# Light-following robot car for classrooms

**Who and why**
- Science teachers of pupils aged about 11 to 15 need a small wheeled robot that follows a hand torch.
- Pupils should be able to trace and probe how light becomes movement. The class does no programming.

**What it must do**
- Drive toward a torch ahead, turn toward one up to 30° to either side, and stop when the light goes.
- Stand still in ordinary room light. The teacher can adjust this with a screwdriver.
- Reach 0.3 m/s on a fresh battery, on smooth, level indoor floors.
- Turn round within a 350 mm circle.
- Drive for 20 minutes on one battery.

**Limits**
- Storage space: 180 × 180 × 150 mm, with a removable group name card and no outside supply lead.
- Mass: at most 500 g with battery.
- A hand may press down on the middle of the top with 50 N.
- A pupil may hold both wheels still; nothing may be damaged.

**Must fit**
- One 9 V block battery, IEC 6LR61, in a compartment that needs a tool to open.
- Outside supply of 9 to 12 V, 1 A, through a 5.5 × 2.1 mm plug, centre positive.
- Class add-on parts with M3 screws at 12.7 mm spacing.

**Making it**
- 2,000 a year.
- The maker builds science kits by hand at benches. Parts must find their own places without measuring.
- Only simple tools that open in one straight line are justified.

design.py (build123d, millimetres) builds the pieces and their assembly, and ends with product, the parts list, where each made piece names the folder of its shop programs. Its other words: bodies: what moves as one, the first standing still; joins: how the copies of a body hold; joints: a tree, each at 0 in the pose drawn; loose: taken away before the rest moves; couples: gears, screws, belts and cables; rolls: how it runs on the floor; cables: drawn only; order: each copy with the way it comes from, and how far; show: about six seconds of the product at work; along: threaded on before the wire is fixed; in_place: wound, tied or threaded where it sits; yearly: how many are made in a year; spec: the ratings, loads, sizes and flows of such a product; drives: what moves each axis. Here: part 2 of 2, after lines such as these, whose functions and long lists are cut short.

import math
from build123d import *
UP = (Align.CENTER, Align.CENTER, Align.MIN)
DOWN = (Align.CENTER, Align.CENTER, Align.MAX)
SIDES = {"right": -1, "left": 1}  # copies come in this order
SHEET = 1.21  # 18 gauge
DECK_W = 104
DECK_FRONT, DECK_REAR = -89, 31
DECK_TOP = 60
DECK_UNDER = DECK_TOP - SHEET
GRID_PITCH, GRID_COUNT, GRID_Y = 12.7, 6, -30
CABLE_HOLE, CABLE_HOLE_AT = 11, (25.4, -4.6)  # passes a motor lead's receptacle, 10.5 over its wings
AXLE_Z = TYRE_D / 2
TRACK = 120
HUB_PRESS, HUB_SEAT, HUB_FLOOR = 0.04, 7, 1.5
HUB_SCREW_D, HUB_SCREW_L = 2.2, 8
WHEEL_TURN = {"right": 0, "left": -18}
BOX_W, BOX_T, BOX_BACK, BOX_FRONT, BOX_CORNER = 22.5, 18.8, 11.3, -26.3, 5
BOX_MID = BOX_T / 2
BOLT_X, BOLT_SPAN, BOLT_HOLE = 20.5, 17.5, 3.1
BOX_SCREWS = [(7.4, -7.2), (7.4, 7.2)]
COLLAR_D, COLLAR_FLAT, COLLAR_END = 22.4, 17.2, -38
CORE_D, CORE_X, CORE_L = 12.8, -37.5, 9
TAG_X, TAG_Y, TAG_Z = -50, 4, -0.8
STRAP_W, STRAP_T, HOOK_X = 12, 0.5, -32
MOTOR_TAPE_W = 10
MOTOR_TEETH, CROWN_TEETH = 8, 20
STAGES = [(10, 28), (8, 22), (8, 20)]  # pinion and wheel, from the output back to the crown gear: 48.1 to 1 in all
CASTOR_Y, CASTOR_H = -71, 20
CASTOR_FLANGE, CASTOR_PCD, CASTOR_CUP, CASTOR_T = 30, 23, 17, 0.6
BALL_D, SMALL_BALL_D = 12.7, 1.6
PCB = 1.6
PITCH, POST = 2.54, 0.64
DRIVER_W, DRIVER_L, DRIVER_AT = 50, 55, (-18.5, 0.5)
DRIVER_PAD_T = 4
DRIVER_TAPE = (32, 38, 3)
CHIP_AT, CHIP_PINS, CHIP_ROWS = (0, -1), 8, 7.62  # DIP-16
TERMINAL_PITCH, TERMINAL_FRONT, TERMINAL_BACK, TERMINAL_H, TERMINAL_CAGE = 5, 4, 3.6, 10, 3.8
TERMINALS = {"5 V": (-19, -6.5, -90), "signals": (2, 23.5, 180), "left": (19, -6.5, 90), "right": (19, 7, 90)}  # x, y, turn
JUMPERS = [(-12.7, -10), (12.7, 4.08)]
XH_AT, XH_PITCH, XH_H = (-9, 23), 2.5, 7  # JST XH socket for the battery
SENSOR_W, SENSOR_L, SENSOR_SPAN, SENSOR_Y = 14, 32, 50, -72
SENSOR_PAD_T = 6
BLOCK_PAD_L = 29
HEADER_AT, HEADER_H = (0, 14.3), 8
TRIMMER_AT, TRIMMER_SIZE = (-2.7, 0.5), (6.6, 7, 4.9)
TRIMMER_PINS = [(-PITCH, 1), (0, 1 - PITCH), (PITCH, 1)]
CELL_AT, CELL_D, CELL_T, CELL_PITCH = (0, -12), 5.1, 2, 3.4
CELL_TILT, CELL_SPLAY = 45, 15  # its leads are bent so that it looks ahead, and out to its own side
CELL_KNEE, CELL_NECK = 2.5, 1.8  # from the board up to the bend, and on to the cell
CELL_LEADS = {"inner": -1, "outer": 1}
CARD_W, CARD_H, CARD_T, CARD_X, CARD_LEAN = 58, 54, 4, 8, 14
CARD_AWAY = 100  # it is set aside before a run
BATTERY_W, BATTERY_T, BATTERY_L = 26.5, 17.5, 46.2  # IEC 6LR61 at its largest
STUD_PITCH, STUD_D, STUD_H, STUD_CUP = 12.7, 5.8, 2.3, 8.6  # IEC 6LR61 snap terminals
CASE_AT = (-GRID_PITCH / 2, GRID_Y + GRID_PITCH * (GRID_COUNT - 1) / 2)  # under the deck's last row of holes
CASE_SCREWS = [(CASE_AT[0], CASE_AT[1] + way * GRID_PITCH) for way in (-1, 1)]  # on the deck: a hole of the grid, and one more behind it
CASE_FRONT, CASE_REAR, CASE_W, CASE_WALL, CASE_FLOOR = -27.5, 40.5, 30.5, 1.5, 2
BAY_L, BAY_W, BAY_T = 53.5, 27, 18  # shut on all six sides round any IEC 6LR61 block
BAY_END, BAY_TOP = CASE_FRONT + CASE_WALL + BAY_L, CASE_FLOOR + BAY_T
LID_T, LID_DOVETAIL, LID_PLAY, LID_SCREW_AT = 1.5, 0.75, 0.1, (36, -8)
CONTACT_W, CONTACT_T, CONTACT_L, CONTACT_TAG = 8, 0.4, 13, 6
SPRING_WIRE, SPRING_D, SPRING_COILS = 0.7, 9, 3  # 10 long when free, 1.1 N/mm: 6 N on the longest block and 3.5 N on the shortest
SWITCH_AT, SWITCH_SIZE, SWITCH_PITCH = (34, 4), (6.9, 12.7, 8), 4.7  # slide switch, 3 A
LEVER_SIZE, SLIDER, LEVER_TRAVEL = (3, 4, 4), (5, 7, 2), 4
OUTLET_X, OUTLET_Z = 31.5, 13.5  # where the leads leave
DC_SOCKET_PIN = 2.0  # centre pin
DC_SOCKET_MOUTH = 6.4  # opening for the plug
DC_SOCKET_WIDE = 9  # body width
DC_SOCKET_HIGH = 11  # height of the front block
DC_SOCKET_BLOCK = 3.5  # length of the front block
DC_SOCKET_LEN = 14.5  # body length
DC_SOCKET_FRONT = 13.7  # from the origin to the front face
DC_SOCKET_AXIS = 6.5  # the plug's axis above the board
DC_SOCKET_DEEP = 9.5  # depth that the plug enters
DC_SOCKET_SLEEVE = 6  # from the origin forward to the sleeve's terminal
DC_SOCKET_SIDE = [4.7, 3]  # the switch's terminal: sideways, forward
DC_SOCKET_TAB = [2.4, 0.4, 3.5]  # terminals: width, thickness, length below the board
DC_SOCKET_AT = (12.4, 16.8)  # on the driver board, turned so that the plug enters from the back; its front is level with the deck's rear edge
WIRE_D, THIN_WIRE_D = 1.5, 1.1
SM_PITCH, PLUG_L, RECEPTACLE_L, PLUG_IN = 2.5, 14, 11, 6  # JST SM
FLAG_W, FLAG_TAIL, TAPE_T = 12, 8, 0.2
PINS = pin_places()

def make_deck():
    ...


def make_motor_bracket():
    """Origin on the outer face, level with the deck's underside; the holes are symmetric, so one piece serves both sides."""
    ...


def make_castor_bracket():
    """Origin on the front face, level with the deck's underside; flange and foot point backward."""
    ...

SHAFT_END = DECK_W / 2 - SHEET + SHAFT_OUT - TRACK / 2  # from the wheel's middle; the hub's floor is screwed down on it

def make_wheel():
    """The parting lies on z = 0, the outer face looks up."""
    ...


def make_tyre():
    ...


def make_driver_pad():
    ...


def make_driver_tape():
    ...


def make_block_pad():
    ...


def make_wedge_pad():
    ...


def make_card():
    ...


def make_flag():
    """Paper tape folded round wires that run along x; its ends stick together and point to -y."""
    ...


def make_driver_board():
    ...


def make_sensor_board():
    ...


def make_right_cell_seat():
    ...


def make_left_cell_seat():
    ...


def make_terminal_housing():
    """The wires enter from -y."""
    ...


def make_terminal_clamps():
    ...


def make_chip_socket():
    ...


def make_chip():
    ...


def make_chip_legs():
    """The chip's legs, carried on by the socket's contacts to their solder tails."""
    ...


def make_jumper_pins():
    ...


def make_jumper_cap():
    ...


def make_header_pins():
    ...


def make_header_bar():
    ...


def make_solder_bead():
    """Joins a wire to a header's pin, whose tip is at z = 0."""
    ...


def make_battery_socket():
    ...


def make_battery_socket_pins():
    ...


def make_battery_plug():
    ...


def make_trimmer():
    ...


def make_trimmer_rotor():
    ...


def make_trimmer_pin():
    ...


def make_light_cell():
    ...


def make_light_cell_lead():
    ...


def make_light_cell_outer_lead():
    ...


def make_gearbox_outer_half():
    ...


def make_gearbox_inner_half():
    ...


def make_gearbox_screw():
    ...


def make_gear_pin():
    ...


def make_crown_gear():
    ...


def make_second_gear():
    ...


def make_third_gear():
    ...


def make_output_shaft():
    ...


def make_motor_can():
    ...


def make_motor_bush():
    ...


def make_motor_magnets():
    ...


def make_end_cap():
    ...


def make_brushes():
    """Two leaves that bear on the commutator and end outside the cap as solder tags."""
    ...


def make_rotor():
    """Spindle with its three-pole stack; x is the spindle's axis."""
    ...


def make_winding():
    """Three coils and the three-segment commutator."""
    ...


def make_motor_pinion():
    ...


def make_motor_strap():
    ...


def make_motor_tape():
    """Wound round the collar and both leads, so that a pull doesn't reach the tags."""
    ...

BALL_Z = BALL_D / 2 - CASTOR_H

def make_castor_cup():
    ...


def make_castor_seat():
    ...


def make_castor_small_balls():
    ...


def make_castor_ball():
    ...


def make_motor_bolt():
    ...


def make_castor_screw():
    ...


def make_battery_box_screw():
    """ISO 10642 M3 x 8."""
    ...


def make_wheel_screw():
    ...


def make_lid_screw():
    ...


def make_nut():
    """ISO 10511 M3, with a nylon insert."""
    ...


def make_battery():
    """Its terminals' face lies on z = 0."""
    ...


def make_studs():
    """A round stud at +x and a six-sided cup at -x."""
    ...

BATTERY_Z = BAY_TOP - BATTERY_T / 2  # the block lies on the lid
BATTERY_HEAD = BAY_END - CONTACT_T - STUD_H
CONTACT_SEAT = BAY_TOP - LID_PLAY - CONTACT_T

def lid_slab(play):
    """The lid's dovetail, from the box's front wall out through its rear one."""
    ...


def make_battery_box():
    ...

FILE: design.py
def make_battery_lid():
    with BuildPart() as lid:
        add(lid_slab(LID_PLAY))
        with Locations((*LID_SCREW_AT, BAY_TOP + LID_T)):
            Hole(HUB_SCREW_D / 2 + 0.2)
        with Locations((BAY_END, 0, BAY_TOP + LID_T)):  # grip for the thumb
            with GridLocations(2, 1, 5, 1):
                Box(0.8, 12, 0.4, align=DOWN, mode=Mode.SUBTRACT)
    return lid.part


def make_battery_contact():
    """A strip that is hooked over the divider and ends in a solder tag."""
    top = CONTACT_SEAT + CONTACT_T
    with BuildPart() as contact:
        with BuildSketch(Plane.XZ) as section:
            with Locations((BAY_END - CONTACT_T, top)):
                Rectangle(CASE_WALL + 2 * CONTACT_T, CONTACT_TAG, align=(Align.MIN, Align.MAX))
                Rectangle(CONTACT_T, CONTACT_L, align=(Align.MIN, Align.MAX))
            fillet(section.vertices().group_by(Axis.Y)[-1], CONTACT_T)
            with Locations((BAY_END, CONTACT_SEAT)):
                Rectangle(CASE_WALL, CONTACT_L, align=(Align.MIN, Align.MAX), mode=Mode.SUBTRACT)
        extrude(amount=CONTACT_W / 2, both=True)
    return contact.part


def make_battery_spring():
    """Drawn as fitted, from the box's front wall at z = 0; it presses the block onto the contacts."""
    bite = 0.2
    high = BATTERY_HEAD - BATTERY_L - CASE_FRONT - CASE_WALL - SPRING_WIRE + bite
    coil = Helix(high / SPRING_COILS, high, SPRING_D / 2, (0, 0, SPRING_WIRE / 2))
    with BuildPart() as spring:
        with BuildSketch(Plane(coil @ 0, z_dir=coil % 0)):
            Circle(SPRING_WIRE / 2)
        sweep(path=coil, is_frenet=True)
    return spring.part


def make_battery_switch():
    """Its face lies on z = 0, and its three tags point up."""
    with BuildPart() as switch:
        Box(*SWITCH_SIZE, align=UP)
        with Locations((0, 0, SWITCH_SIZE[2])):
            with GridLocations(1, SWITCH_PITCH, 1, 3):
                Box(1.2, 0.6, 4, align=UP)
        Box(SLIDER[0] + 0.2, SLIDER[1] + LEVER_TRAVEL, SLIDER[2] + 0.1, align=UP, mode=Mode.SUBTRACT)
    return switch.part


def make_switch_lever():
    wide, long, out = LEVER_SIZE
    with BuildPart() as lever:
        with Locations((0, 0, -out)):
            Box(wide, long, out, align=UP)
            chamfer(lever.faces().sort_by(Axis.Z)[0].edges(), 0.3)
            with GridLocations(1, 1.2, 1, 2):
                Box(wide, 0.5, 0.4, align=UP, mode=Mode.SUBTRACT)
        Box(*SLIDER, align=UP)
    return lever.part


def make_dc_socket_body():
    back = DC_SOCKET_LEN - DC_SOCKET_FRONT
    with BuildPart() as body:
        with Locations((0, DC_SOCKET_BLOCK / 2 - DC_SOCKET_FRONT, DC_SOCKET_HIGH / 2)):
            Box(DC_SOCKET_WIDE, DC_SOCKET_BLOCK, DC_SOCKET_HIGH)
        with Locations((0, back, DC_SOCKET_AXIS / 2)):
            Box(DC_SOCKET_WIDE, DC_SOCKET_LEN - 1, DC_SOCKET_AXIS, align=(Align.CENTER, Align.MAX, Align.CENTER))
        with Locations(Location((0, back, DC_SOCKET_AXIS), (90, 0, 0))):
            Cylinder(0.9 * (DC_SOCKET_HIGH - DC_SOCKET_AXIS), DC_SOCKET_LEN - 1, align=(Align.CENTER, Align.CENTER, Align.MIN))  # round back
        with Locations(Location((0, -DC_SOCKET_FRONT, DC_SOCKET_AXIS), (90, 0, 0))):
            Cylinder(DC_SOCKET_MOUTH / 2, DC_SOCKET_DEEP, align=(Align.CENTER, Align.CENTER, Align.MAX), mode=Mode.SUBTRACT)
        side, ahead = DC_SOCKET_SIDE
        with Locations((side, -ahead, 0)):
            Box(2 * DC_SOCKET_TAB[1], DC_SOCKET_TAB[0], 2 * DC_SOCKET_TAB[2], mode=Mode.SUBTRACT)  # room for the switch's terminal
    return body.part


def make_dc_socket_metal():
    wide, thick, long = DC_SOCKET_TAB
    side, ahead = DC_SOCKET_SIDE
    with BuildPart() as metal:
        with Locations(Location((0, DC_SOCKET_DEEP - DC_SOCKET_FRONT, DC_SOCKET_AXIS), (90, 0, 0))):
            Cylinder(DC_SOCKET_PIN / 2, DC_SOCKET_DEEP - 1, align=(Align.CENTER, Align.CENTER, Align.MIN))
            fillet(metal.edges().group_by(Axis.Y)[0], 0.3 * DC_SOCKET_PIN)
        with Locations((0, 0, -long / 2), (0, -DC_SOCKET_SLEEVE, -long / 2)):
            Box(wide, thick, long)
        with Locations((side, -ahead, 0)):
            Box(thick, wide, 2 * long)
    return metal.part


# Bought: JST SM in-line connectors. The wires run along x, the plug lies toward -x, the latch looks up.

def sm_plug(poles):
    wide = poles * SM_PITCH + 0.5
    with BuildPart() as plug:
        with Locations((-PLUG_L, 0)):
            Box(PLUG_L + PLUG_IN, wide, 4.4, align=(Align.MIN, Align.CENTER, Align.CENTER))
            with GridLocations(1, wide - 0.8, 1, 2):
                Box(PLUG_L - 3, 0.8, 5.6, align=(Align.MIN, Align.CENTER, Align.CENTER))  # ribs
        with BuildSketch(Plane.XZ):  # rocking latch with its hook
            Polygon((-11, 4.2), (-6, 3.9), (-6, 2.2), (-4.5, 2.2), (-4.5, 3.9), (4, 4), (4, 3.3), (4.6, 3.3), (6, 4.3), (6, 4.9), (-11, 5.2), align=None)
        extrude(amount=1.6, both=True)
        with Locations(Plane.YZ):
            with GridLocations(SM_PITCH, 1, poles, 1):
                Box(1.9, 1.9, 2 * PLUG_L, mode=Mode.SUBTRACT)
    return plug.part


def sm_receptacle(poles):
    wide = poles * SM_PITCH + 0.5
    with BuildPart() as receptacle:
        Box(RECEPTACLE_L, wide + 2, 6.4, align=(Align.MIN, Align.CENTER, Align.CENTER))
        with BuildSketch():  # panel wings
            Polygon((RECEPTACLE_L - 1, wide / 2 + 1), (4, wide / 2 + 1), (4, wide / 2 + 1.5), (RECEPTACLE_L - 3, wide / 2 + 2.3), (RECEPTACLE_L - 1, wide / 2 + 2.3), align=None)
            mirror(about=Plane.XZ)
        extrude(amount=1.5, both=True)
        with BuildSketch(Plane.XZ):  # the latch's catch
            Polygon((1.8, 3.2), (3.9, 3.2), (3.9, 3.9), (3.2, 3.9), align=None)
        extrude(amount=1.6, both=True)
        Box(PLUG_IN, wide + 0.2, 4.6, align=(Align.MIN, Align.CENTER, Align.CENTER), mode=Mode.SUBTRACT)
        with Locations(Plane.YZ):
            with GridLocations(SM_PITCH, 1, poles, 1):
                Box(1.9, 1.9, 2 * RECEPTACLE_L, mode=Mode.SUBTRACT)
    return receptacle.part


def make_sensor_plug():
    return sm_plug(3)


def make_sensor_receptacle():
    return sm_receptacle(3)


def make_motor_plug():
    return sm_plug(2)


def make_motor_receptacle():
    return sm_receptacle(2)


# Where things stand

def posed(at, heading, climb=0, roll=0):
    """A place whose x points along the heading and climbs; it is then rolled about that x."""
    return Location(at) * Rot(0, 0, heading) * Rot(0, -climb, 0) * Rot(roll, 0, 0)


def point(place, x, y, z):
    return (place * Pos(x, y, z)).position


def on_axle(side, x):
    """z points outward along the axle, x points backward."""
    return Location(Plane((SIDES[side] * x, 0, AXLE_Z), x_dir=(0, 1, 0), z_dir=(SIDES[side], 0, 0)))


def gear_turns(output):
    """The angles at which the third, second and crown gear mesh when the output shaft stands at this one."""
    turns, centres = [output], [(0, 0), *PINS]
    for (pinion, wheel), (x0, y0), (x1, y1) in zip(STAGES, centres, PINS):
        line = math.degrees(math.atan2(y1 - y0, x1 - x0))
        turns.append(line + 180 + (line - turns[-1]) * wheel / pinion + 180 / pinion)
    return turns[1:]


MOTOR_AT = {side: on_axle(side, DECK_W / 2 - SHEET - BOX_T) for side in SIDES}
WHEEL_AT = {side: on_axle(side, TRACK / 2) * Rot(0, 0, WHEEL_TURN[side]) for side in SIDES}
GEAR_AT = {side: [MOTOR_AT[side] * Location(pin, turn) for pin, turn in zip(PINS, gear_turns(WHEEL_TURN[side]))] for side in SIDES}
ROTOR_AT = {side: MOTOR_AT[side] * Pos(0, 0, BOX_MID) * Rot(180 / MOTOR_TEETH - gear_turns(WHEEL_TURN[side])[2] * CROWN_TEETH / MOTOR_TEETH, 0, 0) for side in SIDES}
BOLT_AT = [MOTOR_AT[side] * Pos(-BOLT_X, y * BOLT_SPAN / 2) for side in SIDES for y in (-1, 1)]
CASTOR_AT = Pos(0, CASTOR_Y, CASTOR_H)
CASTOR_SCREW_AT = [CASTOR_AT * place for place in PolarLocations(CASTOR_PCD / 2, 3, 90)]
FLIP = Rot(0, 180, 0)

DRIVER_PAD_AT = Pos(*DRIVER_AT, DECK_TOP)
DRIVER_TOP = DRIVER_PAD_AT * Pos(0, 0, DRIVER_PAD_T + DRIVER_TAPE[2] + PCB)
TERMINAL_AT = {name: DRIVER_TOP * Location((x, y), turn) for name, (x, y, turn) in TERMINALS.items()}
JUMPER_AT = [DRIVER_TOP * Location(at, 90) for at in JUMPERS]
SENSOR_PAD_AT = {side: Pos(sign * SENSOR_SPAN / 2, SENSOR_Y, DECK_TOP) for side, sign in SIDES.items()}
SENSOR_TOP = {side: place * Pos(0, 0, SENSOR_PAD_T + PCB) for side, place in SENSOR_PAD_AT.items()}
CELL_TURN = {side: Rot(0, 0, sign * CELL_SPLAY) for side, sign in SIDES.items()}
CELL_PLACE = [SENSOR_TOP[side] * Pos(*CELL_AT, CELL_KNEE) * CELL_TURN[side] * Rot(CELL_TILT, 0, 0) * Pos(0, 0, CELL_NECK) for side in SIDES]
CELL_LEAD_AT = {which: [SENSOR_TOP[side] * Pos(CELL_AT) * Pos(sign * way * CELL_PITCH / 2, 0) * CELL_TURN[side] for side, sign in SIDES.items()] for which, way in CELL_LEADS.items()}
CARD_AT = Pos(CARD_X, DECK_FRONT - CARD_H * math.sin(math.radians(CARD_LEAN)), 0) * Rot(90 - CARD_LEAN, 0, 0) * Pos(0, CARD_H / 2)

CASE_PLACE = Location(Plane((*CASE_AT, DECK_UNDER), x_dir=(0, 1, 0), z_dir=(0, 0, -1)))  # the lid looks down, and the switch stands up behind the deck
BATTERY_AT = CASE_PLACE * Pos(BATTERY_HEAD, 0, BATTERY_Z) * Plane.YZ.location
SWITCH_PLACE = CASE_PLACE * Pos(*SWITCH_AT, CASE_FLOOR)
LEVER_AT = SWITCH_PLACE * Pos(0, -LEVER_TRAVEL / 2)  # off
JACK_AT = DRIVER_TOP * Location(DC_SOCKET_AT, 180)

SENSOR_CONNECTOR_AT = {"right": posed((-62, -31, 104), -38, 31, 65), "left": posed((-38.5, -23.5, 101.5), -47, 44, 65)}
MOTOR_CONNECTOR_AT = {"right": posed((42.5, 4, 69), 223, -10, -39), "left": posed((37.5, 13, 71.5), 212, -13, -33)}
FLAG_AT = {
    "right arch": posed((-25.5, -47, 123), 115, 6, 75),
    "left arch": posed((-23.5, -37.5, 124.5), 123, -24, 52),
    "right loop": posed((-78, -15.5, 91.5), 122, -26, 82),
    "left loop": posed((-57, -10, 80.5), 163, -18, -32),
    "right motor": posed((47, 35.5, 67.5), 223, -5, 30),
    "left motor": posed((57, 25, 76), 29, 4, 12),
}


# Leads

WIRE_FINISH = {"red": "#c0222c plastic", "green": "#12803c plastic", "white": "#e4e2da plastic", "black": "black plastic"}
RISE = {"right": [((-20.5, -57, 91.5), (1, -0.4, -0.1)), ((-24.5, -61, 105), (1, -0.1, 0.2)), ((-25.5, -63, 115.5), (1, -1, 0.7))],
        "left": [((16.5, -56, 85), (0, 1, 0.1)), ((-3.5, -53, 103), (0.1, 0.9, 0.3)), ((-17, -54.5, 118.5), (0.9, 0.8, 0.2))]}
TWIST = {"right": [((-44.5, -38, 116), (0.1, -1, 0.1))], "left": []}
LOOP = {"right": [((-83, -0.5, 88.5), (-0.1, 0, -1)), ((-72.5, 5, 83.5), (-0.1, -0.2, -1))],
        "left": [((-71.5, -4.5, 77.5), (-0.1, -0.3, -1)), ((-75, 4.5, 75), (0, 0, -1)), ((-64, 11, 73), (0, -0.3, -1))]}
TO_SIGNALS = {"right": [(-60, 16.5, 80.5), (-40.5, 36, 72), (-21, 44, 72)], "left": [(-51.5, 22, 75), (-39.5, 35.5, 71), (-25, 40, 71.5)]}
TO_5V = {"right": [((-54, -6, 76), (0, 1, -0.2))], "left": [((-53, -2, 73), (0, 1, -0.2))]}
TO_FLAG = {"right": [(16, 17, 70.5)], "left": [(18, 1, 70), (28, 20, 67), (44, 27, 68), (53.5, 36, 67), (61, 40.5, 70), (65.5, 36, 73.5)]}
TO_PLUG = {"right": [(60, 45, 65.5), (69.5, 37.5, 66.5), (63.5, 25, 69)], "left": []}
TO_MOTOR = {"right": [(18, -13, 50), (15, -19, 38), (5, -22.5, 33), (-12, -21.5, 33), (-25, -19, 34)], "left": [(18.5, -8, 48), (19, -13, 38.5), (25.5, -18, 35)]}
BATTERY_WAY = [((-29, 33.5, 51), (0.3, -1, 0.3)), ((-30, 34.5, 64), (-0.5, -1, 0)), ((-28, 34.5, 77), (-1, 0, 0)), ((-27.5, 29, 83.5), (-1, 0, 0))]


def through(place, start, end, y=0, z=0):
    """Both ends of a straight run along a place's x."""
    a, b = point(place, start, y, z), point(place, end, y, z)
    return [Axis(a, b - a), Axis(b, b - a)]


def flagged(name, y, way=1):
    """A wire's run inside a tape flag, along its x (way 1) or against it."""
    return through(FLAG_AT[name], *(1.5 - FLAG_W / 2, FLAG_W / 2 - 1.5)[::way], y * WIRE_D)


def clamped(name, pole, way, y=0):
    """A wire's end in a screw terminal: way is 1 if it goes in, -1 if it comes out."""
    place = TERMINAL_AT[name] * Pos(pole * TERMINAL_PITCH / 2, 0, 2.8) * Rot(0, 0, 90)
    return through(place, *(-TERMINAL_FRONT, -1)[::way], y)


def lead(colour, d, *way):
    """A cable through points; one that is no Axis takes its direction from its neighbours."""
    spots = [p.position if isinstance(p, Axis) else Vector(p) for p in way]
    ways = [p.direction if isinstance(p, Axis) else (spots[k + 1] - spots[k]).normalized() + (spots[k] - spots[k - 1]).normalized() for k, p in enumerate(way)]
    return {"d": d, "finish": WIRE_FINISH[colour], "through": [["frame", list(p), list(w.normalized())] for p, w in zip(spots, ways)]}


def ribbon(way, k, pitch=WIRE_D):
    """Wire k of a ribbon; each of its points comes with the direction across it."""
    return [Vector(at) + Vector(across).normalized() * k * pitch for at, across in way]


def pair(way, k):
    """The upper (k = 1) or lower wire of two."""
    return [Vector(at) + Vector(0, 0, k * SM_PITCH / 2) for at in way]


def sensor_lead(side, colour, k):
    """k is the wire's place in the ribbon: -1 red 5 V, 0 green signal, 1 white ground."""
    sign = SIDES[side]
    pin = Axis(point(SENSOR_TOP[side], HEADER_AT[0] + k * PITCH, HEADER_AT[1], HEADER_H), (0, 0, 1))
    connector = through(SENSOR_CONNECTOR_AT[side], RECEPTACLE_L, -PLUG_L, -k * SM_PITCH)
    way = [pin, *ribbon(RISE[side][:1], k, 2), *ribbon(RISE[side][1:], k), *flagged(f"{side} arch", -sign * k), *ribbon(TWIST[side], k, 2),
           *connector, *flagged(f"{side} loop", sign * k), *ribbon(LOOP[side], k)]
    if colour == "green":
        return lead(colour, WIRE_D, *way, *TO_SIGNALS[side], *clamped("signals", sign, 1))
    return lead(colour, WIRE_D, *way, *ribbon(TO_5V[side], k, PITCH), *clamped("5 V", -k, 1, sign * WIRE_D / 2))


def motor_lead(side, colour, k):
    """k is 1 for the rear pole of the terminal, -1 for the front one."""
    sign = SIDES[side]
    flag = flagged(f"{side} motor", k / 2, -1)
    connector = through(MOTOR_CONNECTOR_AT[side], -PLUG_L, RECEPTACLE_L, -k * SM_PITCH / 2)
    hole = Axis(Vector(*CABLE_HOLE_AT, DECK_UNDER) + Vector(-1, 1) * sign * WIRE_D + Vector(-0.8, -0.3) * k, (-0.25, -0.3, -1))
    tag = Axis(point(MOTOR_AT[side], TAG_X + 0.9, sign * k * TAG_Y, TAG_Z - 0.2), (0, -1, 0))
    taped = through(MOTOR_AT[side], COLLAR_END + MOTOR_TAPE_W, COLLAR_END, sign * k * TAG_Y, BOX_MID - COLLAR_FLAT / 2 - STRAP_T - WIRE_D / 2)
    return lead(colour, WIRE_D, *clamped(side, k, -1), *pair(TO_FLAG[side], k), *flag, *pair(TO_PLUG[side], k), *connector, hole, *pair(TO_MOTOR[side], k), *taped, tag)


def battery_leads():
    """Plus runs from its contact over the switch; both leads then leave the box for the plug."""
    contact = {k: point(CASE_PLACE, BAY_END + CASE_WALL + CONTACT_T, k * STUD_PITCH / 2, CONTACT_SEAT - CONTACT_TAG + 1.5) for k in (1, -1)}
    common, on = (point(SWITCH_PLACE, -0.6, y, SWITCH_SIZE[2] + 3) for y in (0, SWITCH_PITCH))
    leads = [lead("red", THIN_WIRE_D, Axis(contact[1], on - contact[1]), Axis(on, on - contact[1]))]
    for colour, k, start in (("red", 1, Axis(common, (-1, -0.5, 0))), ("black", -1, Axis(contact[-1], (-1, 0.5, 0)))):
        outlet = through(CASE_PLACE * Pos(OUTLET_X, 0, OUTLET_Z - k * (THIN_WIRE_D + 0.1) / 2) * Rot(0, 0, -90), BAY_W / 2 - 1, CASE_W / 2)
        plug = DRIVER_TOP * Pos(XH_AT[0] - k * XH_PITCH / 2, XH_AT[1], XH_H) * Rot(0, 90, 0)
        leads.append(lead(colour, THIN_WIRE_D, start, *outlet, *ribbon(BATTERY_WAY, k, 0.7), *through(plug, -2.3, 0.5)))
    return leads


if __name__ == "__main__":
    motor_bracket, wheel, tyre, flag, sensor_board = make_motor_bracket(), make_wheel(), make_tyre(), make_flag(), make_sensor_board()
    outer_half, inner_half, box_screw, gear_pin = make_gearbox_outer_half(), make_gearbox_inner_half(), make_gearbox_screw(), make_gear_pin()
    output_shaft, third_gear, second_gear, crown_gear, pinion = make_output_shaft(), make_third_gear(), make_second_gear(), make_crown_gear(), make_motor_pinion()
    can, bush, magnets, end_cap, brushes, rotor, winding = make_motor_can(), make_motor_bush(), make_motor_magnets(), make_end_cap(), make_brushes(), make_rotor(), make_winding()
    strap, motor_tape, bolt, castor_screw, nut = make_motor_strap(), make_motor_tape(), make_motor_bolt(), make_castor_screw(), make_nut()
    housing, clamps, jumper_cap, jumper_pins = make_terminal_housing(), make_terminal_clamps(), make_jumper_cap(), make_jumper_pins()
    header_bar, sensor_pins, bead = make_header_bar(), make_header_pins(), make_solder_bead()
    cell, inner_lead, outer_lead = make_light_cell(), make_light_cell_lead(), make_light_cell_outer_lead()
    trimmer, trimmer_rotor, trimmer_pin = make_trimmer(), make_trimmer_rotor(), make_trimmer_pin()
    sensor_plug, sensor_receptacle, motor_plug, motor_receptacle = make_sensor_plug(), make_sensor_receptacle(), make_motor_plug(), make_motor_receptacle()
    wheel_screw, contact, case_screw = make_wheel_screw(), make_battery_contact(), make_battery_box_screw()
    assembly = Compound(children=[
        Pos(0, 0, DECK_UNDER) * make_deck(),  # Deck-1
        *[Location((sign * DECK_W / 2, 0, DECK_UNDER), 90 - 90 * sign) * motor_bracket for sign in SIDES.values()],  # Motor bracket
        Pos(0, DECK_FRONT, DECK_UNDER) * make_castor_bracket(),  # Castor bracket-1
        *[place * wheel for place in WHEEL_AT.values()],  # Wheel
        *[place * tyre for place in WHEEL_AT.values()],  # Tyre
        *[place * Pos(0, 0, SHAFT_END + HUB_FLOOR) * wheel_screw for place in WHEEL_AT.values()],  # Wheel screw
        *[place * outer_half for place in MOTOR_AT.values()],  # Gearbox outer half
        *[place * inner_half for place in MOTOR_AT.values()],  # Gearbox inner half
        *[place * Pos(at) * box_screw for place in MOTOR_AT.values() for at in BOX_SCREWS],  # Gearbox screw
        *[place * Pos(at) * gear_pin for place in MOTOR_AT.values() for at in PINS],  # Gear pin
        *[MOTOR_AT[side] * Rot(0, 0, WHEEL_TURN[side]) * output_shaft for side in SIDES],  # Output shaft
        *[places[0] * third_gear for places in GEAR_AT.values()],  # Third gear
        *[places[1] * second_gear for places in GEAR_AT.values()],  # Second gear
        *[places[2] * crown_gear for places in GEAR_AT.values()],  # Crown gear
        *[place * pinion for place in ROTOR_AT.values()],  # Motor pinion
        *[place * rotor for place in ROTOR_AT.values()],  # Rotor
        *[place * winding for place in ROTOR_AT.values()],  # Winding
        *[place * can for place in MOTOR_AT.values()],  # Motor can
        *[place * bush for place in MOTOR_AT.values()],  # Motor bush
        *[place * magnets for place in MOTOR_AT.values()],  # Motor magnets
        *[place * end_cap for place in MOTOR_AT.values()],  # End cap
        *[place * brushes for place in MOTOR_AT.values()],  # Brushes
        *[place * strap for place in MOTOR_AT.values()],  # Motor strap
        *[place * motor_tape for place in MOTOR_AT.values()],  # Motor tape
        *[place * Pos(0, 0, BOX_T + SHEET) * bolt for place in BOLT_AT],  # Motor bolt
        *[place * FLIP * nut for place in BOLT_AT],  # Nut
        CASTOR_AT * make_castor_cup(),  # Castor cup-1
        CASTOR_AT * make_castor_seat(),  # Castor seat-1
        CASTOR_AT * make_castor_small_balls(),  # Castor small balls-1
        CASTOR_AT * Pos(0, 0, BALL_Z) * make_castor_ball(),  # Castor ball-1
        *[place * Pos(0, 0, -CASTOR_T) * FLIP * castor_screw for place in CASTOR_SCREW_AT],  # Castor screw
        *[place * Pos(0, 0, SHEET) * nut for place in CASTOR_SCREW_AT],  # Nut
        DRIVER_PAD_AT * make_driver_pad(),  # Driver pad-1
        DRIVER_PAD_AT * Pos(0, 0, DRIVER_PAD_T) * make_driver_tape(),  # Driver tape-1
        DRIVER_TOP * Pos(0, 0, -PCB) * make_driver_board(),  # Driver board-1
        *[place * housing for place in TERMINAL_AT.values()],  # Terminal housing
        *[place * clamps for place in TERMINAL_AT.values()],  # Terminal clamps
        DRIVER_TOP * Pos(CHIP_AT) * make_chip_socket(),  # Chip socket-1
        DRIVER_TOP * Pos(CHIP_AT) * make_chip(),  # Driver chip-1
        DRIVER_TOP * Pos(CHIP_AT) * make_chip_legs(),  # Chip legs-1
        *[place * jumper_cap for place in JUMPER_AT],  # Jumper cap
        *[place * jumper_pins for place in JUMPER_AT],  # Jumper pins
        DRIVER_TOP * Pos(XH_AT) * make_battery_socket(),  # Battery socket-1
        DRIVER_TOP * Pos(XH_AT) * make_battery_socket_pins(),  # Battery socket pins-1
        DRIVER_TOP * Pos(XH_AT) * make_battery_plug(),  # Battery plug-1
        SENSOR_PAD_AT["right"] * make_wedge_pad(),  # Wedge pad-1
        SENSOR_PAD_AT["left"] * Pos(0, (BLOCK_PAD_L - SENSOR_L) / 2) * make_block_pad(),  # Block pad-1
        *[place * Pos(0, 0, -PCB) * sensor_board for place in SENSOR_TOP.values()],  # Sensor board
        SENSOR_TOP["right"] * make_right_cell_seat(),  # Right cell seat-1
        SENSOR_TOP["left"] * make_left_cell_seat(),  # Left cell seat-1
        *[place * Pos(HEADER_AT) * header_bar for place in SENSOR_TOP.values()],  # Header bar
        *[place * Pos(HEADER_AT) * sensor_pins for place in SENSOR_TOP.values()],  # Header pins
        *[place * Pos(HEADER_AT) * Pos(k * PITCH, 0, HEADER_H) * bead for place in SENSOR_TOP.values() for k in (-1, 0, 1)],  # Solder bead
        *[place * Pos(TRIMMER_AT) * trimmer for place in SENSOR_TOP.values()],  # Trimmer
        *[place * Pos(TRIMMER_AT) * trimmer_rotor for place in SENSOR_TOP.values()],  # Trimmer rotor
        *[place * Pos(TRIMMER_AT) * Pos(at) * trimmer_pin for place in SENSOR_TOP.values() for at in TRIMMER_PINS],  # Trimmer pin
        *[place * cell for place in CELL_PLACE],  # Light cell
        *[place * inner_lead for place in CELL_LEAD_AT["inner"]],  # Light cell lead
        *[place * outer_lead for place in CELL_LEAD_AT["outer"]],  # Light cell outer lead
        *[place * sensor_plug for place in SENSOR_CONNECTOR_AT.values()],  # Sensor plug
        *[place * sensor_receptacle for place in SENSOR_CONNECTOR_AT.values()],  # Sensor receptacle
        *[place * motor_plug for place in MOTOR_CONNECTOR_AT.values()],  # Motor plug
        *[place * motor_receptacle for place in MOTOR_CONNECTOR_AT.values()],  # Motor receptacle
        *[place * flag for place in FLAG_AT.values()],  # Tape flag
        CASE_PLACE * make_battery_box(),  # Battery box-1
        CASE_PLACE * make_battery_lid(),  # Battery lid-1
        *[CASE_PLACE * Pos(0, k * STUD_PITCH / 2) * contact for k in (1, -1)],  # Battery contact
        CASE_PLACE * Pos(CASE_FRONT + CASE_WALL, 0, BATTERY_Z) * Plane.YZ.location * make_battery_spring(),  # Battery spring-1
        SWITCH_PLACE * make_battery_switch(),  # Battery switch-1
        LEVER_AT * make_switch_lever(),  # Switch lever-1
        CASE_PLACE * Pos(*LID_SCREW_AT, BAY_TOP + LID_T) * make_lid_screw(),  # Lid screw-1
        *[Pos(*at, DECK_UNDER - CASE_FLOOR) * FLIP * case_screw for at in CASE_SCREWS],  # Battery box screw
        *[Pos(*at, DECK_TOP) * nut for at in CASE_SCREWS],  # Nut
        BATTERY_AT * make_battery(),  # Battery-1
        BATTERY_AT * make_studs(),  # Battery terminals-1
        JACK_AT * make_dc_socket_body(),  # DC socket-1
        JACK_AT * make_dc_socket_metal(),  # DC socket metal-1
        CARD_AT * make_card(),  # Card-1
    ])


def made(folder, material, finish, **more):
    return {"folder": folder, "material": material, "finish": finish, **more}


def bought(name, material, finish, grams, **more):
    return {"bought": name, "material": material, "finish": finish, "grams": grams, **more}


def copies(names, *numbers):
    return [f"{name}-{n}" for name in names for n in numbers]


def several(name, n, count):
    """Side n's copies of a piece that each side has several of."""
    return copies([name], *range((n - 1) * count + 1, n * count + 1))


RED_PAINT, WHITE_FOAM, PAPER_TAPE = "#9c1f2a paint", "#e2e0e2 plastic", "#d6d0b8 plastic"
GEAR_MOTOR = "TT gear motor with 1:48 gearbox, 3-12 V, 20 ohm winding: at 12 V 250 rpm and 0.1 A free, 0.08 N m and 0.6 A stalled"
CASTOR = "ball castor 12.7, pressed steel, flange 30 with 3 screws, 5 kg"
TERMINAL = "terminal block, 2 poles, pcb 5.00 mm, 300 V, 10 A"
CHIP = "L293D motor driver, 0.6 A, 1.2 A peak, in a DIP-16 socket"
JUMPER = "pin header 1x2 with jumper, 2.54 mm pitch"
XH_SOCKET = "JST XH socket, 2 poles, 3 A"
HEADER = "pin strip of 3 poles, 2.54 mm, tails clipped"
TRIMMER = "trimmer 3362P, 10k"
CELL = "photoresistor GL5528, 5 mm"
SENSOR_CONNECTOR = "JST SM in-line connector pair, 3 poles, 3 A"
MOTOR_CONNECTOR = "JST SM in-line connector pair, 2 poles, 3 A"
BATTERY = "alkaline block battery PP3, 9 V, 550 mAh"
BATTERY_BOX = "battery holder with lid and switch for a 9 V block, 68 x 30.5 x 21.5, leads, 2 A"
JACK = "DC barrel socket 5.5 x 2.1, for boards, 24 V 2.5 A"

MOTOR_PIECES = {
    "Gearbox outer half": bought(GEAR_MOTOR, "ABS", "#d2ab2e plastic", 3.3),
    "Gearbox inner half": bought(GEAR_MOTOR, "ABS", "#d2ab2e plastic", 3.2),
    "Gearbox screw": bought(GEAR_MOTOR, "steel", "zinc steel", 0.4),
    "Gear pin": bought(GEAR_MOTOR, "steel", "steel", 0.2),
    "Output shaft": bought(GEAR_MOTOR, "acetal (POM)", "white plastic", 1.3),
    "Third gear": bought(GEAR_MOTOR, "acetal (POM)", "white plastic", 0.35),
    "Second gear": bought(GEAR_MOTOR, "acetal (POM)", "white plastic", 0.27),
    "Crown gear": bought(GEAR_MOTOR, "acetal (POM)", "white plastic", 0.28),
    "Motor pinion": bought(GEAR_MOTOR, "acetal (POM)", "white plastic", 0.06),
    "Rotor": bought(GEAR_MOTOR, "steel", "steel", 4.7),
    "Winding": bought(GEAR_MOTOR, "copper", "copper", 1.9),
    "Motor can": bought(GEAR_MOTOR, "steel", "zinc steel", 5.8),
    "Motor bush": bought(GEAR_MOTOR, "sintered bronze", "bronze", 0.13),
    "Motor magnets": bought(GEAR_MOTOR, "ferrite", "dark grey paint", 4.4),
    "End cap": bought(GEAR_MOTOR, "PA6", "#b9ad8a plastic", 0.85),
    "Brushes": bought(GEAR_MOTOR, "phosphor bronze", "copper", 0.1),
    "Motor strap": bought(GEAR_MOTOR, "PVC", "#9a8658 plastic", 0.4, flexible=True),
}
GEAR_BODIES = ["wheel", "third gear", "second gear", "crown gear", "rotor"]
GEAR_COPIES = ["Output shaft", "Third gear", "Second gear", "Crown gear", "Motor pinion"]


def drive_train(side, n):
    """Bodies, joints and couples of one side, from the wheel back to the rotor."""
    names = [f"{side} {body}" for body in GEAR_BODIES]
    members = [["Wheel", "Tyre", "Wheel screw", "Output shaft"], ["Third gear"], ["Second gear"], ["Crown gear"], ["Rotor", "Winding", "Motor pinion"]]
    centres = [WHEEL_AT[side], *[place * Pos(0, 0, BOX_MID) for place in GEAR_AT[side]], ROTOR_AT[side] * Pos(CORE_X, 0, 0)]
    ratios = [-wheel / pinion for pinion, wheel in STAGES] + [-SIDES[side] * CROWN_TEETH / MOTOR_TEETH]
    return {
        "bodies": {name: copies(pieces, n) for name, pieces in zip(names, members)},
        "joints": [{"name": name, "type": "hinge", "on": "frame", "moves": name, "at": list(at.position), "axis": [0, 1, 0] if "rotor" in name else [1, 0, 0]} for name, at in zip(names, centres)],
        "couples": [{"follows": names[k + 1], "drive": names[k], "ratio": ratio, "between": copies([GEAR_COPIES[k + 1], GEAR_COPIES[k]], n), "unit": True} for k, ratio in enumerate(ratios)],
    }

def motor_steps(side, n):
    out = [SIDES[side], 0, 0]
    unit = copies([name for name in MOTOR_PIECES if name not in ("Gearbox screw", "Gear pin")], n) + several("Gearbox screw", n, 2) + several("Gear pin", n, 3)
    return [
        {"group": f"{side} motor", "steps": [{"put": unit}, {"put": [f"Motor tape-{n}"], "in_place": "wound"}]},
        {"put": [f"@{side} motor"], "from": [-SIDES[side], 0, 0], "travel": 15},
        {"put": several("Motor bolt", n, 2), "from": out, "travel": 30},
        {"put": several("Nut", n, 2), "from": [-SIDES[side], 0, 0], "travel": 8},
        {"group": f"{side} tyred wheel", "steps": [{"put": [f"Wheel-{n}"]}, {"put": [f"Tyre-{n}"], "from": out, "travel": 15}]},
        {"put": [f"@{side} tyred wheel"], "from": out, "travel": 15},
        {"put": [f"Wheel screw-{n}"], "from": out, "travel": 15},
    ]


def from_above(names, travel=12):
    return {"put": names, "from": [0, 0, 1], "travel": travel}


def from_below(names, travel=12):
    return {"put": names, "from": [0, 0, -1], "travel": travel}


def sensor_steps(side, n, pad):
    parts = ([f"{side.capitalize()} cell seat-1"], copies(["Header bar", "Header pins"], n), copies(["Trimmer", "Trimmer rotor"], n) + several("Trimmer pin", n, 3), copies(["Light cell", "Light cell lead", "Light cell outer lead"], n))
    beads = {"put": several("Solder bead", n, 3), "in_place": "poured"}
    return [{"group": f"{side} sensor", "steps": [{"put": [f"Sensor board-{n}"]}, *map(from_above, parts), beads, from_below([pad])]}, from_above([f"@{side} sensor"])]


TRAINS = [drive_train(side, n) for n, side in enumerate(SIDES, 1)]

product = {
    "name": "Light following robot car",
    "yearly": 2000,
    "pieces": {
        "Deck": made("deck", "steel DC01", RED_PAINT),
        "Motor bracket": made("motor_bracket", "steel DC01", RED_PAINT),
        "Castor bracket": made("castor_bracket", "steel DC01", RED_PAINT),
        "Wheel": made("wheel", "ABS", "#a31c25 plastic"),
        "Tyre": made("tyre", "rubber NR", "black rubber"),
        "Driver board": made("driver_board", "FR4", "#d5d0ba plastic"),
        "Sensor board": made("sensor_board", "FR4", "#1f4478 plastic"),
        "Right cell seat": made("right_cell_seat", "ABS", "black plastic"),
        "Left cell seat": made("left_cell_seat", "ABS", "black plastic"),
        "Driver pad": made("driver_pad", "foam", WHITE_FOAM),
        "Driver tape": made("driver_tape", "foam", WHITE_FOAM),  # adhesive on each face
        "Block pad": made("block_pad", "foam", WHITE_FOAM),
        "Wedge pad": made("wedge_pad", "foam", WHITE_FOAM),
        "Card": made("card", "foam", WHITE_FOAM),
        "Tape flag": made("tape_flag", "card", PAPER_TAPE, flexible=True),  # masking tape, which sticks to its wires and to itself
        **MOTOR_PIECES,
        "Motor tape": bought("masking tape", "paper", PAPER_TAPE, 0.1, flexible=True),
        "Motor bolt": {"bought": "ISO7045 M3x25"},
        "Castor screw": {"bought": "ISO7045 M3x8"},
        "Nut": {"bought": "ISO10511 M3"},
        "Wheel screw": {"bought": f"TAPPING {HUB_SCREW_D}x{HUB_SCREW_L}"},
        "Battery box screw": {"bought": "ISO10642 M3x8"},
        "Lid screw": {"bought": f"TAPPING {HUB_SCREW_D}x{HUB_SCREW_L}"},
        "Castor cup": bought(CASTOR, "steel", "zinc steel", 6.4),
        "Castor seat": bought(CASTOR, "steel", "zinc steel", 3.5),
        "Castor small balls": bought(CASTOR, "bearing steel", "chrome", 0.25),
        "Castor ball": bought(CASTOR, "bearing steel", "chrome", 8.4),
        "Terminal housing": bought(TERMINAL, "PA6", "#3f8a55 plastic", 0.5),
        "Terminal clamps": bought(TERMINAL, "brass, tinned", "tin", 1.2),
        "Chip socket": bought(CHIP, "PBT", "black plastic", 0.8),
        "Driver chip": bought(CHIP, "epoxy", "#2a2a2c plastic", 0.8),
        "Chip legs": bought(CHIP, "copper, tinned", "tin", 0.3),
        "Jumper cap": bought(JUMPER, "PBT", "black plastic", 0.14),
        "Jumper pins": bought(JUMPER, "brass, tinned", "tin", 0.08),
        "Battery socket": bought(XH_SOCKET, "PA6", "white plastic", 0.18),
        "Battery socket pins": bought(XH_SOCKET, "brass, tinned", "tin", 0.07),
        "Battery plug": bought("JST XH plug, 2 poles, 3 A", "PA6", "white plastic", 0.2),
        "Header bar": bought(HEADER, "PBT", "black plastic", 0.06),
        "Header pins": bought(HEADER, "brass, tinned", "tin", 0.11),
        "Solder bead": bought("solder wire, Sn99Cu1", "tin", "tin", 0.03),
        "Trimmer": bought(TRIMMER, "PBT", "#1f4fb0 plastic", 0.3),
        "Trimmer rotor": bought(TRIMMER, "brass, tinned", "tin", 0.07),
        "Trimmer pin": bought(TRIMMER, "copper, tinned", "tin", 0.007),
        "Light cell": bought(CELL, "ceramic", "#d3bfa4 plastic", 0.12),
        "Light cell lead": bought(CELL, "copper, tinned", "tin", 0.01),
        "Light cell outer lead": bought(CELL, "copper, tinned", "tin", 0.01),
        "Sensor plug": bought(SENSOR_CONNECTOR, "PA6", "black plastic", 0.8),
        "Sensor receptacle": bought(SENSOR_CONNECTOR, "PA6", "black plastic", 0.7),
        "Motor plug": bought(MOTOR_CONNECTOR, "PA6", "black plastic", 0.6),
        "Motor receptacle": bought(MOTOR_CONNECTOR, "PA6", "black plastic", 0.55),
        "Battery box": bought(BATTERY_BOX, "ABS", "black plastic", 12),
        "Battery lid": bought(BATTERY_BOX, "ABS", "black plastic", 2.9),
        "Battery contact": bought(BATTERY_BOX, "steel, nickel-plated", "nickel", 0.5),
        "Battery spring": bought(BATTERY_BOX, "spring steel", "nickel", 0.26, flexible=True),
        "Battery switch": bought(BATTERY_BOX, "steel and phenolic", "zinc steel", 1.3),
        "Switch lever": bought(BATTERY_BOX, "acetal (POM)", "black plastic", 0.16),
        "Battery": bought(BATTERY, "steel case with cells", "dark grey paint", 44),
        "Battery terminals": bought(BATTERY, "nickel steel", "nickel", 1),
        "DC socket": bought(JACK, "PBT", "black plastic", 1.23),
        "DC socket metal": bought(JACK, "brass, nickel-plated", "nickel", 0.42),
    },
    "bodies": {"frame": ["Deck-1"], **TRAINS[0]["bodies"], **TRAINS[1]["bodies"], "castor ball": ["Castor ball-1"], "switch lever": ["Switch lever-1"], "card": ["Card-1"]},
    "joins": [
        *[[bracket, "Deck-1", "weld"] for bracket in ("Motor bracket-1", "Motor bracket-2", "Castor bracket-1")],  # spot welds, 5.5 across: three on each flange
        *[[f"{a}-{n}", f"{b}-{n}", how] for n in (1, 2) for a, b, how in (
            ("Wheel", "Output shaft", "press"),  # a push fit: the flats carry the torque, and the screw keeps the wheel on
            ("Tyre", "Wheel", "press"),  # stretched over the rim's bead
            ("Motor tape", "Gearbox outer half", "glue"), ("Header pins", "Header bar", "press"), ("Header pins", "Sensor board", "solder"))],
        *[[part, f"Sensor board-{n}", "solder"] for n in (1, 2) for part in several("Trimmer pin", n, 3) + copies(["Light cell lead", "Light cell outer lead"], n)],
        *[[bead, f"Header pins-{n}", "solder"] for n in (1, 2) for bead in several("Solder bead", n, 3)],
        *[[part, "Driver board-1", "solder"] for part in copies(["Terminal clamps"], 1, 2, 3, 4) + ["Chip legs-1", "Jumper pins-1", "Jumper pins-2", "Battery socket pins-1", "DC socket metal-1"]],
        *[[pad, "Deck-1", "glue"] for pad in ("Driver pad-1", "Wedge pad-1", "Block pad-1")],
        ["Driver tape-1", "Driver pad-1", "glue"], ["Driver board-1", "Driver tape-1", "glue"],
        ["Sensor board-1", "Wedge pad-1", "glue"], ["Sensor board-2", "Block pad-1", "glue"],
        ["Battery spring-1", "Battery box-1", "press"], ["Battery switch-1", "Battery box-1", "press"], ["Battery plug-1", "Battery socket pins-1", "press"],
        ["Right cell seat-1", "Sensor board-1", "press"], ["Left cell seat-1", "Sensor board-2", "press"],  # by their pegs
    ],
    "joints": [
        *TRAINS[0]["joints"], *TRAINS[1]["joints"],
        {"name": "castor", "type": "ball", "on": "frame", "moves": "castor ball", "at": [0, CASTOR_Y, BALL_D / 2], "axis": [1, 0, 0], "range": [-180, 180]},  # it rolls every way without end
        {"name": "switch", "type": "slide", "on": "frame", "moves": "switch lever", "at": list(LEVER_AT.position), "axis": [1, 0, 0], "range": [0, LEVER_TRAVEL]},  # off to on
        {"name": "card", "type": "slide", "on": "frame", "moves": "card", "at": list(CARD_AT.position), "axis": [1, 0, 0], "range": [0, CARD_AWAY], "loose": True},  # it only leans there and is lifted away
    ],
    "couples": TRAINS[0]["couples"] + TRAINS[1]["couples"],
    # The torques are the gear motor's own. Behind the bridge it runs at 200 rpm and starts with 0.055 N m on 12 V, and at 120 rpm with 0.03 N m on a fresh block.
    "drives": [{"joint": f"{side} wheel", "by": [f"Motor can-{n}", f"Rotor-{n}"], "rated": 0.02, "peak": 0.08, "speed": 1200} for n, side in enumerate(SIDES, 1)],
    "rolls": {"along": [0, -1, 0], "wheels": [["right wheel", "Tyre-1"], ["left wheel", "Tyre-2"], ["castor.turn", "Castor ball-1"]]},
    # Battery rail, 9 V, 0.3 A running and 0.6 A with both motors stalled: PP3 block -> the box's contacts and 3 A switch -> XH plug -> 1 A diode -> inlet fuse -> the L293D's motor supply.
    # Outside rail, 0.92 A at most: regulated 9 to 12 V, 1 A adaptor -> DC socket on the driver board, centre plus -> 1 A diode -> the same fuse.
    # Logic rail, 5 V, under 0.1 A: low-drop regulator on the driver board -> the L293D's logic, and the 5 V terminal -> both sensors' red and white wires.
    # Left motor: outputs 1 and 2 -> its own 0.2 A resetting fuse -> left terminal -> red and black pair with SM connector -> deck hole -> tags. Right motor: outputs 3 and 4, likewise.
    # A start or stall takes 0.28 A from the block and 0.44 A from 12 V, of a bridge that bears 0.6 A.
    # Right sensor: green wire -> signal terminal -> input 2, which runs the left motor. Left sensor: likewise to input 4 and the right motor.
    # Stop: on the battery, the box's switch cuts drives and logic; on the outside rail that switch stays off, and pulling the plug cuts them. There is no brake or encoder.
    "cables": [
        *[sensor_lead(side, colour, k) for side in SIDES for colour, k in (("red", -1), ("green", 0), ("white", 1))],
        motor_lead("left", "red", 1), motor_lead("left", "black", -1), motor_lead("right", "black", 1), motor_lead("right", "red", -1),
        *battery_leads(),
    ],
    "order": [
        {"put": ["Deck-1"]},
        *[from_below([bracket]) for bracket in ("Motor bracket-1", "Motor bracket-2", "Castor bracket-1")],  # each onto its pilots
        from_below(copies(["Castor cup", "Castor seat", "Castor small balls", "Castor ball"], 1)),
        from_below(copies(["Castor screw"], 1, 2, 3)),
        *[{"put": [nut], "path": [[0, 0, 12], [0, DECK_REAR - DECK_FRONT, 0]]} for nut in copies(["Nut"], 5, 6, 7)],
        *motor_steps("right", 1), *motor_steps("left", 2),
        from_below(copies(["Battery box", "Battery spring", "Battery switch", "Switch lever"], 1) + copies(["Battery contact"], 1, 2), 30),
        from_below(copies(["Battery box screw"], 1, 2), 30), from_above(copies(["Nut"], 8, 9)),
        from_above(["Driver pad-1"]), from_above(["Driver tape-1"]),
        {"group": "driver", "steps": [
            {"put": ["Driver board-1"]},
            from_above(copies(["Chip socket", "Driver chip", "Chip legs"], 1)),
            *[from_above(copies(["Jumper cap", "Jumper pins"], n)) for n in (1, 2)],
            from_above(copies(["Battery socket", "Battery socket pins"], 1)),
            from_above(copies(["DC socket", "DC socket metal"], 1)),
            *[from_above(copies(["Terminal housing", "Terminal clamps"], n)) for n in range(1, len(TERMINALS) + 1)],
        ]},
        from_above(["@driver"]),
        *sensor_steps("right", 1, "Wedge pad-1"), *sensor_steps("left", 2, "Block pad-1"),
        *[from_above(copies([f"{kind} plug", f"{kind} receptacle"], n), 30) for kind in ("Motor", "Sensor") for n in (1, 2)],
        *[{"put": [f"Tape flag-{n}"], "in_place": "wound"} for n in range(1, len(FLAG_AT) + 1)],
        from_above(["Battery plug-1"]),
        from_below(["Battery-1", "Battery terminals-1"], 25),  # with the switch off
        {"put": ["Battery lid-1"], "from": [0, 1, 0], "travel": 70}, from_below(["Lid screw-1"]),
        {"put": ["Card-1"], "from": [0, -1, 0], "travel": 20},
    ],
    "show": [
        {"move": {"card": CARD_AWAY}, "seconds": 0.7},
        {"move": {"switch": LEVER_TRAVEL}, "seconds": 0.4},
        {"light": True, "seconds": 0.4},
        {"move": {"roll": 220}, "seconds": 1.5},
        {"move": {"right wheel": 720}, "seconds": 1},
        {"move": {"left wheel": 720}, "seconds": 1},
        {"move": {"roll": 440}, "seconds": 1.2},
        {"move": {"switch": 0}, "seconds": 0.3},
    ],
    "spec": {"grams": 382, "volts": 9,
             "loads": [{"on": "Deck-1", "newtons": 50, "way": [0, 0, -1], "at": [0, GRID_Y, DECK_TOP]}]},  # a hand that presses the boards on
}
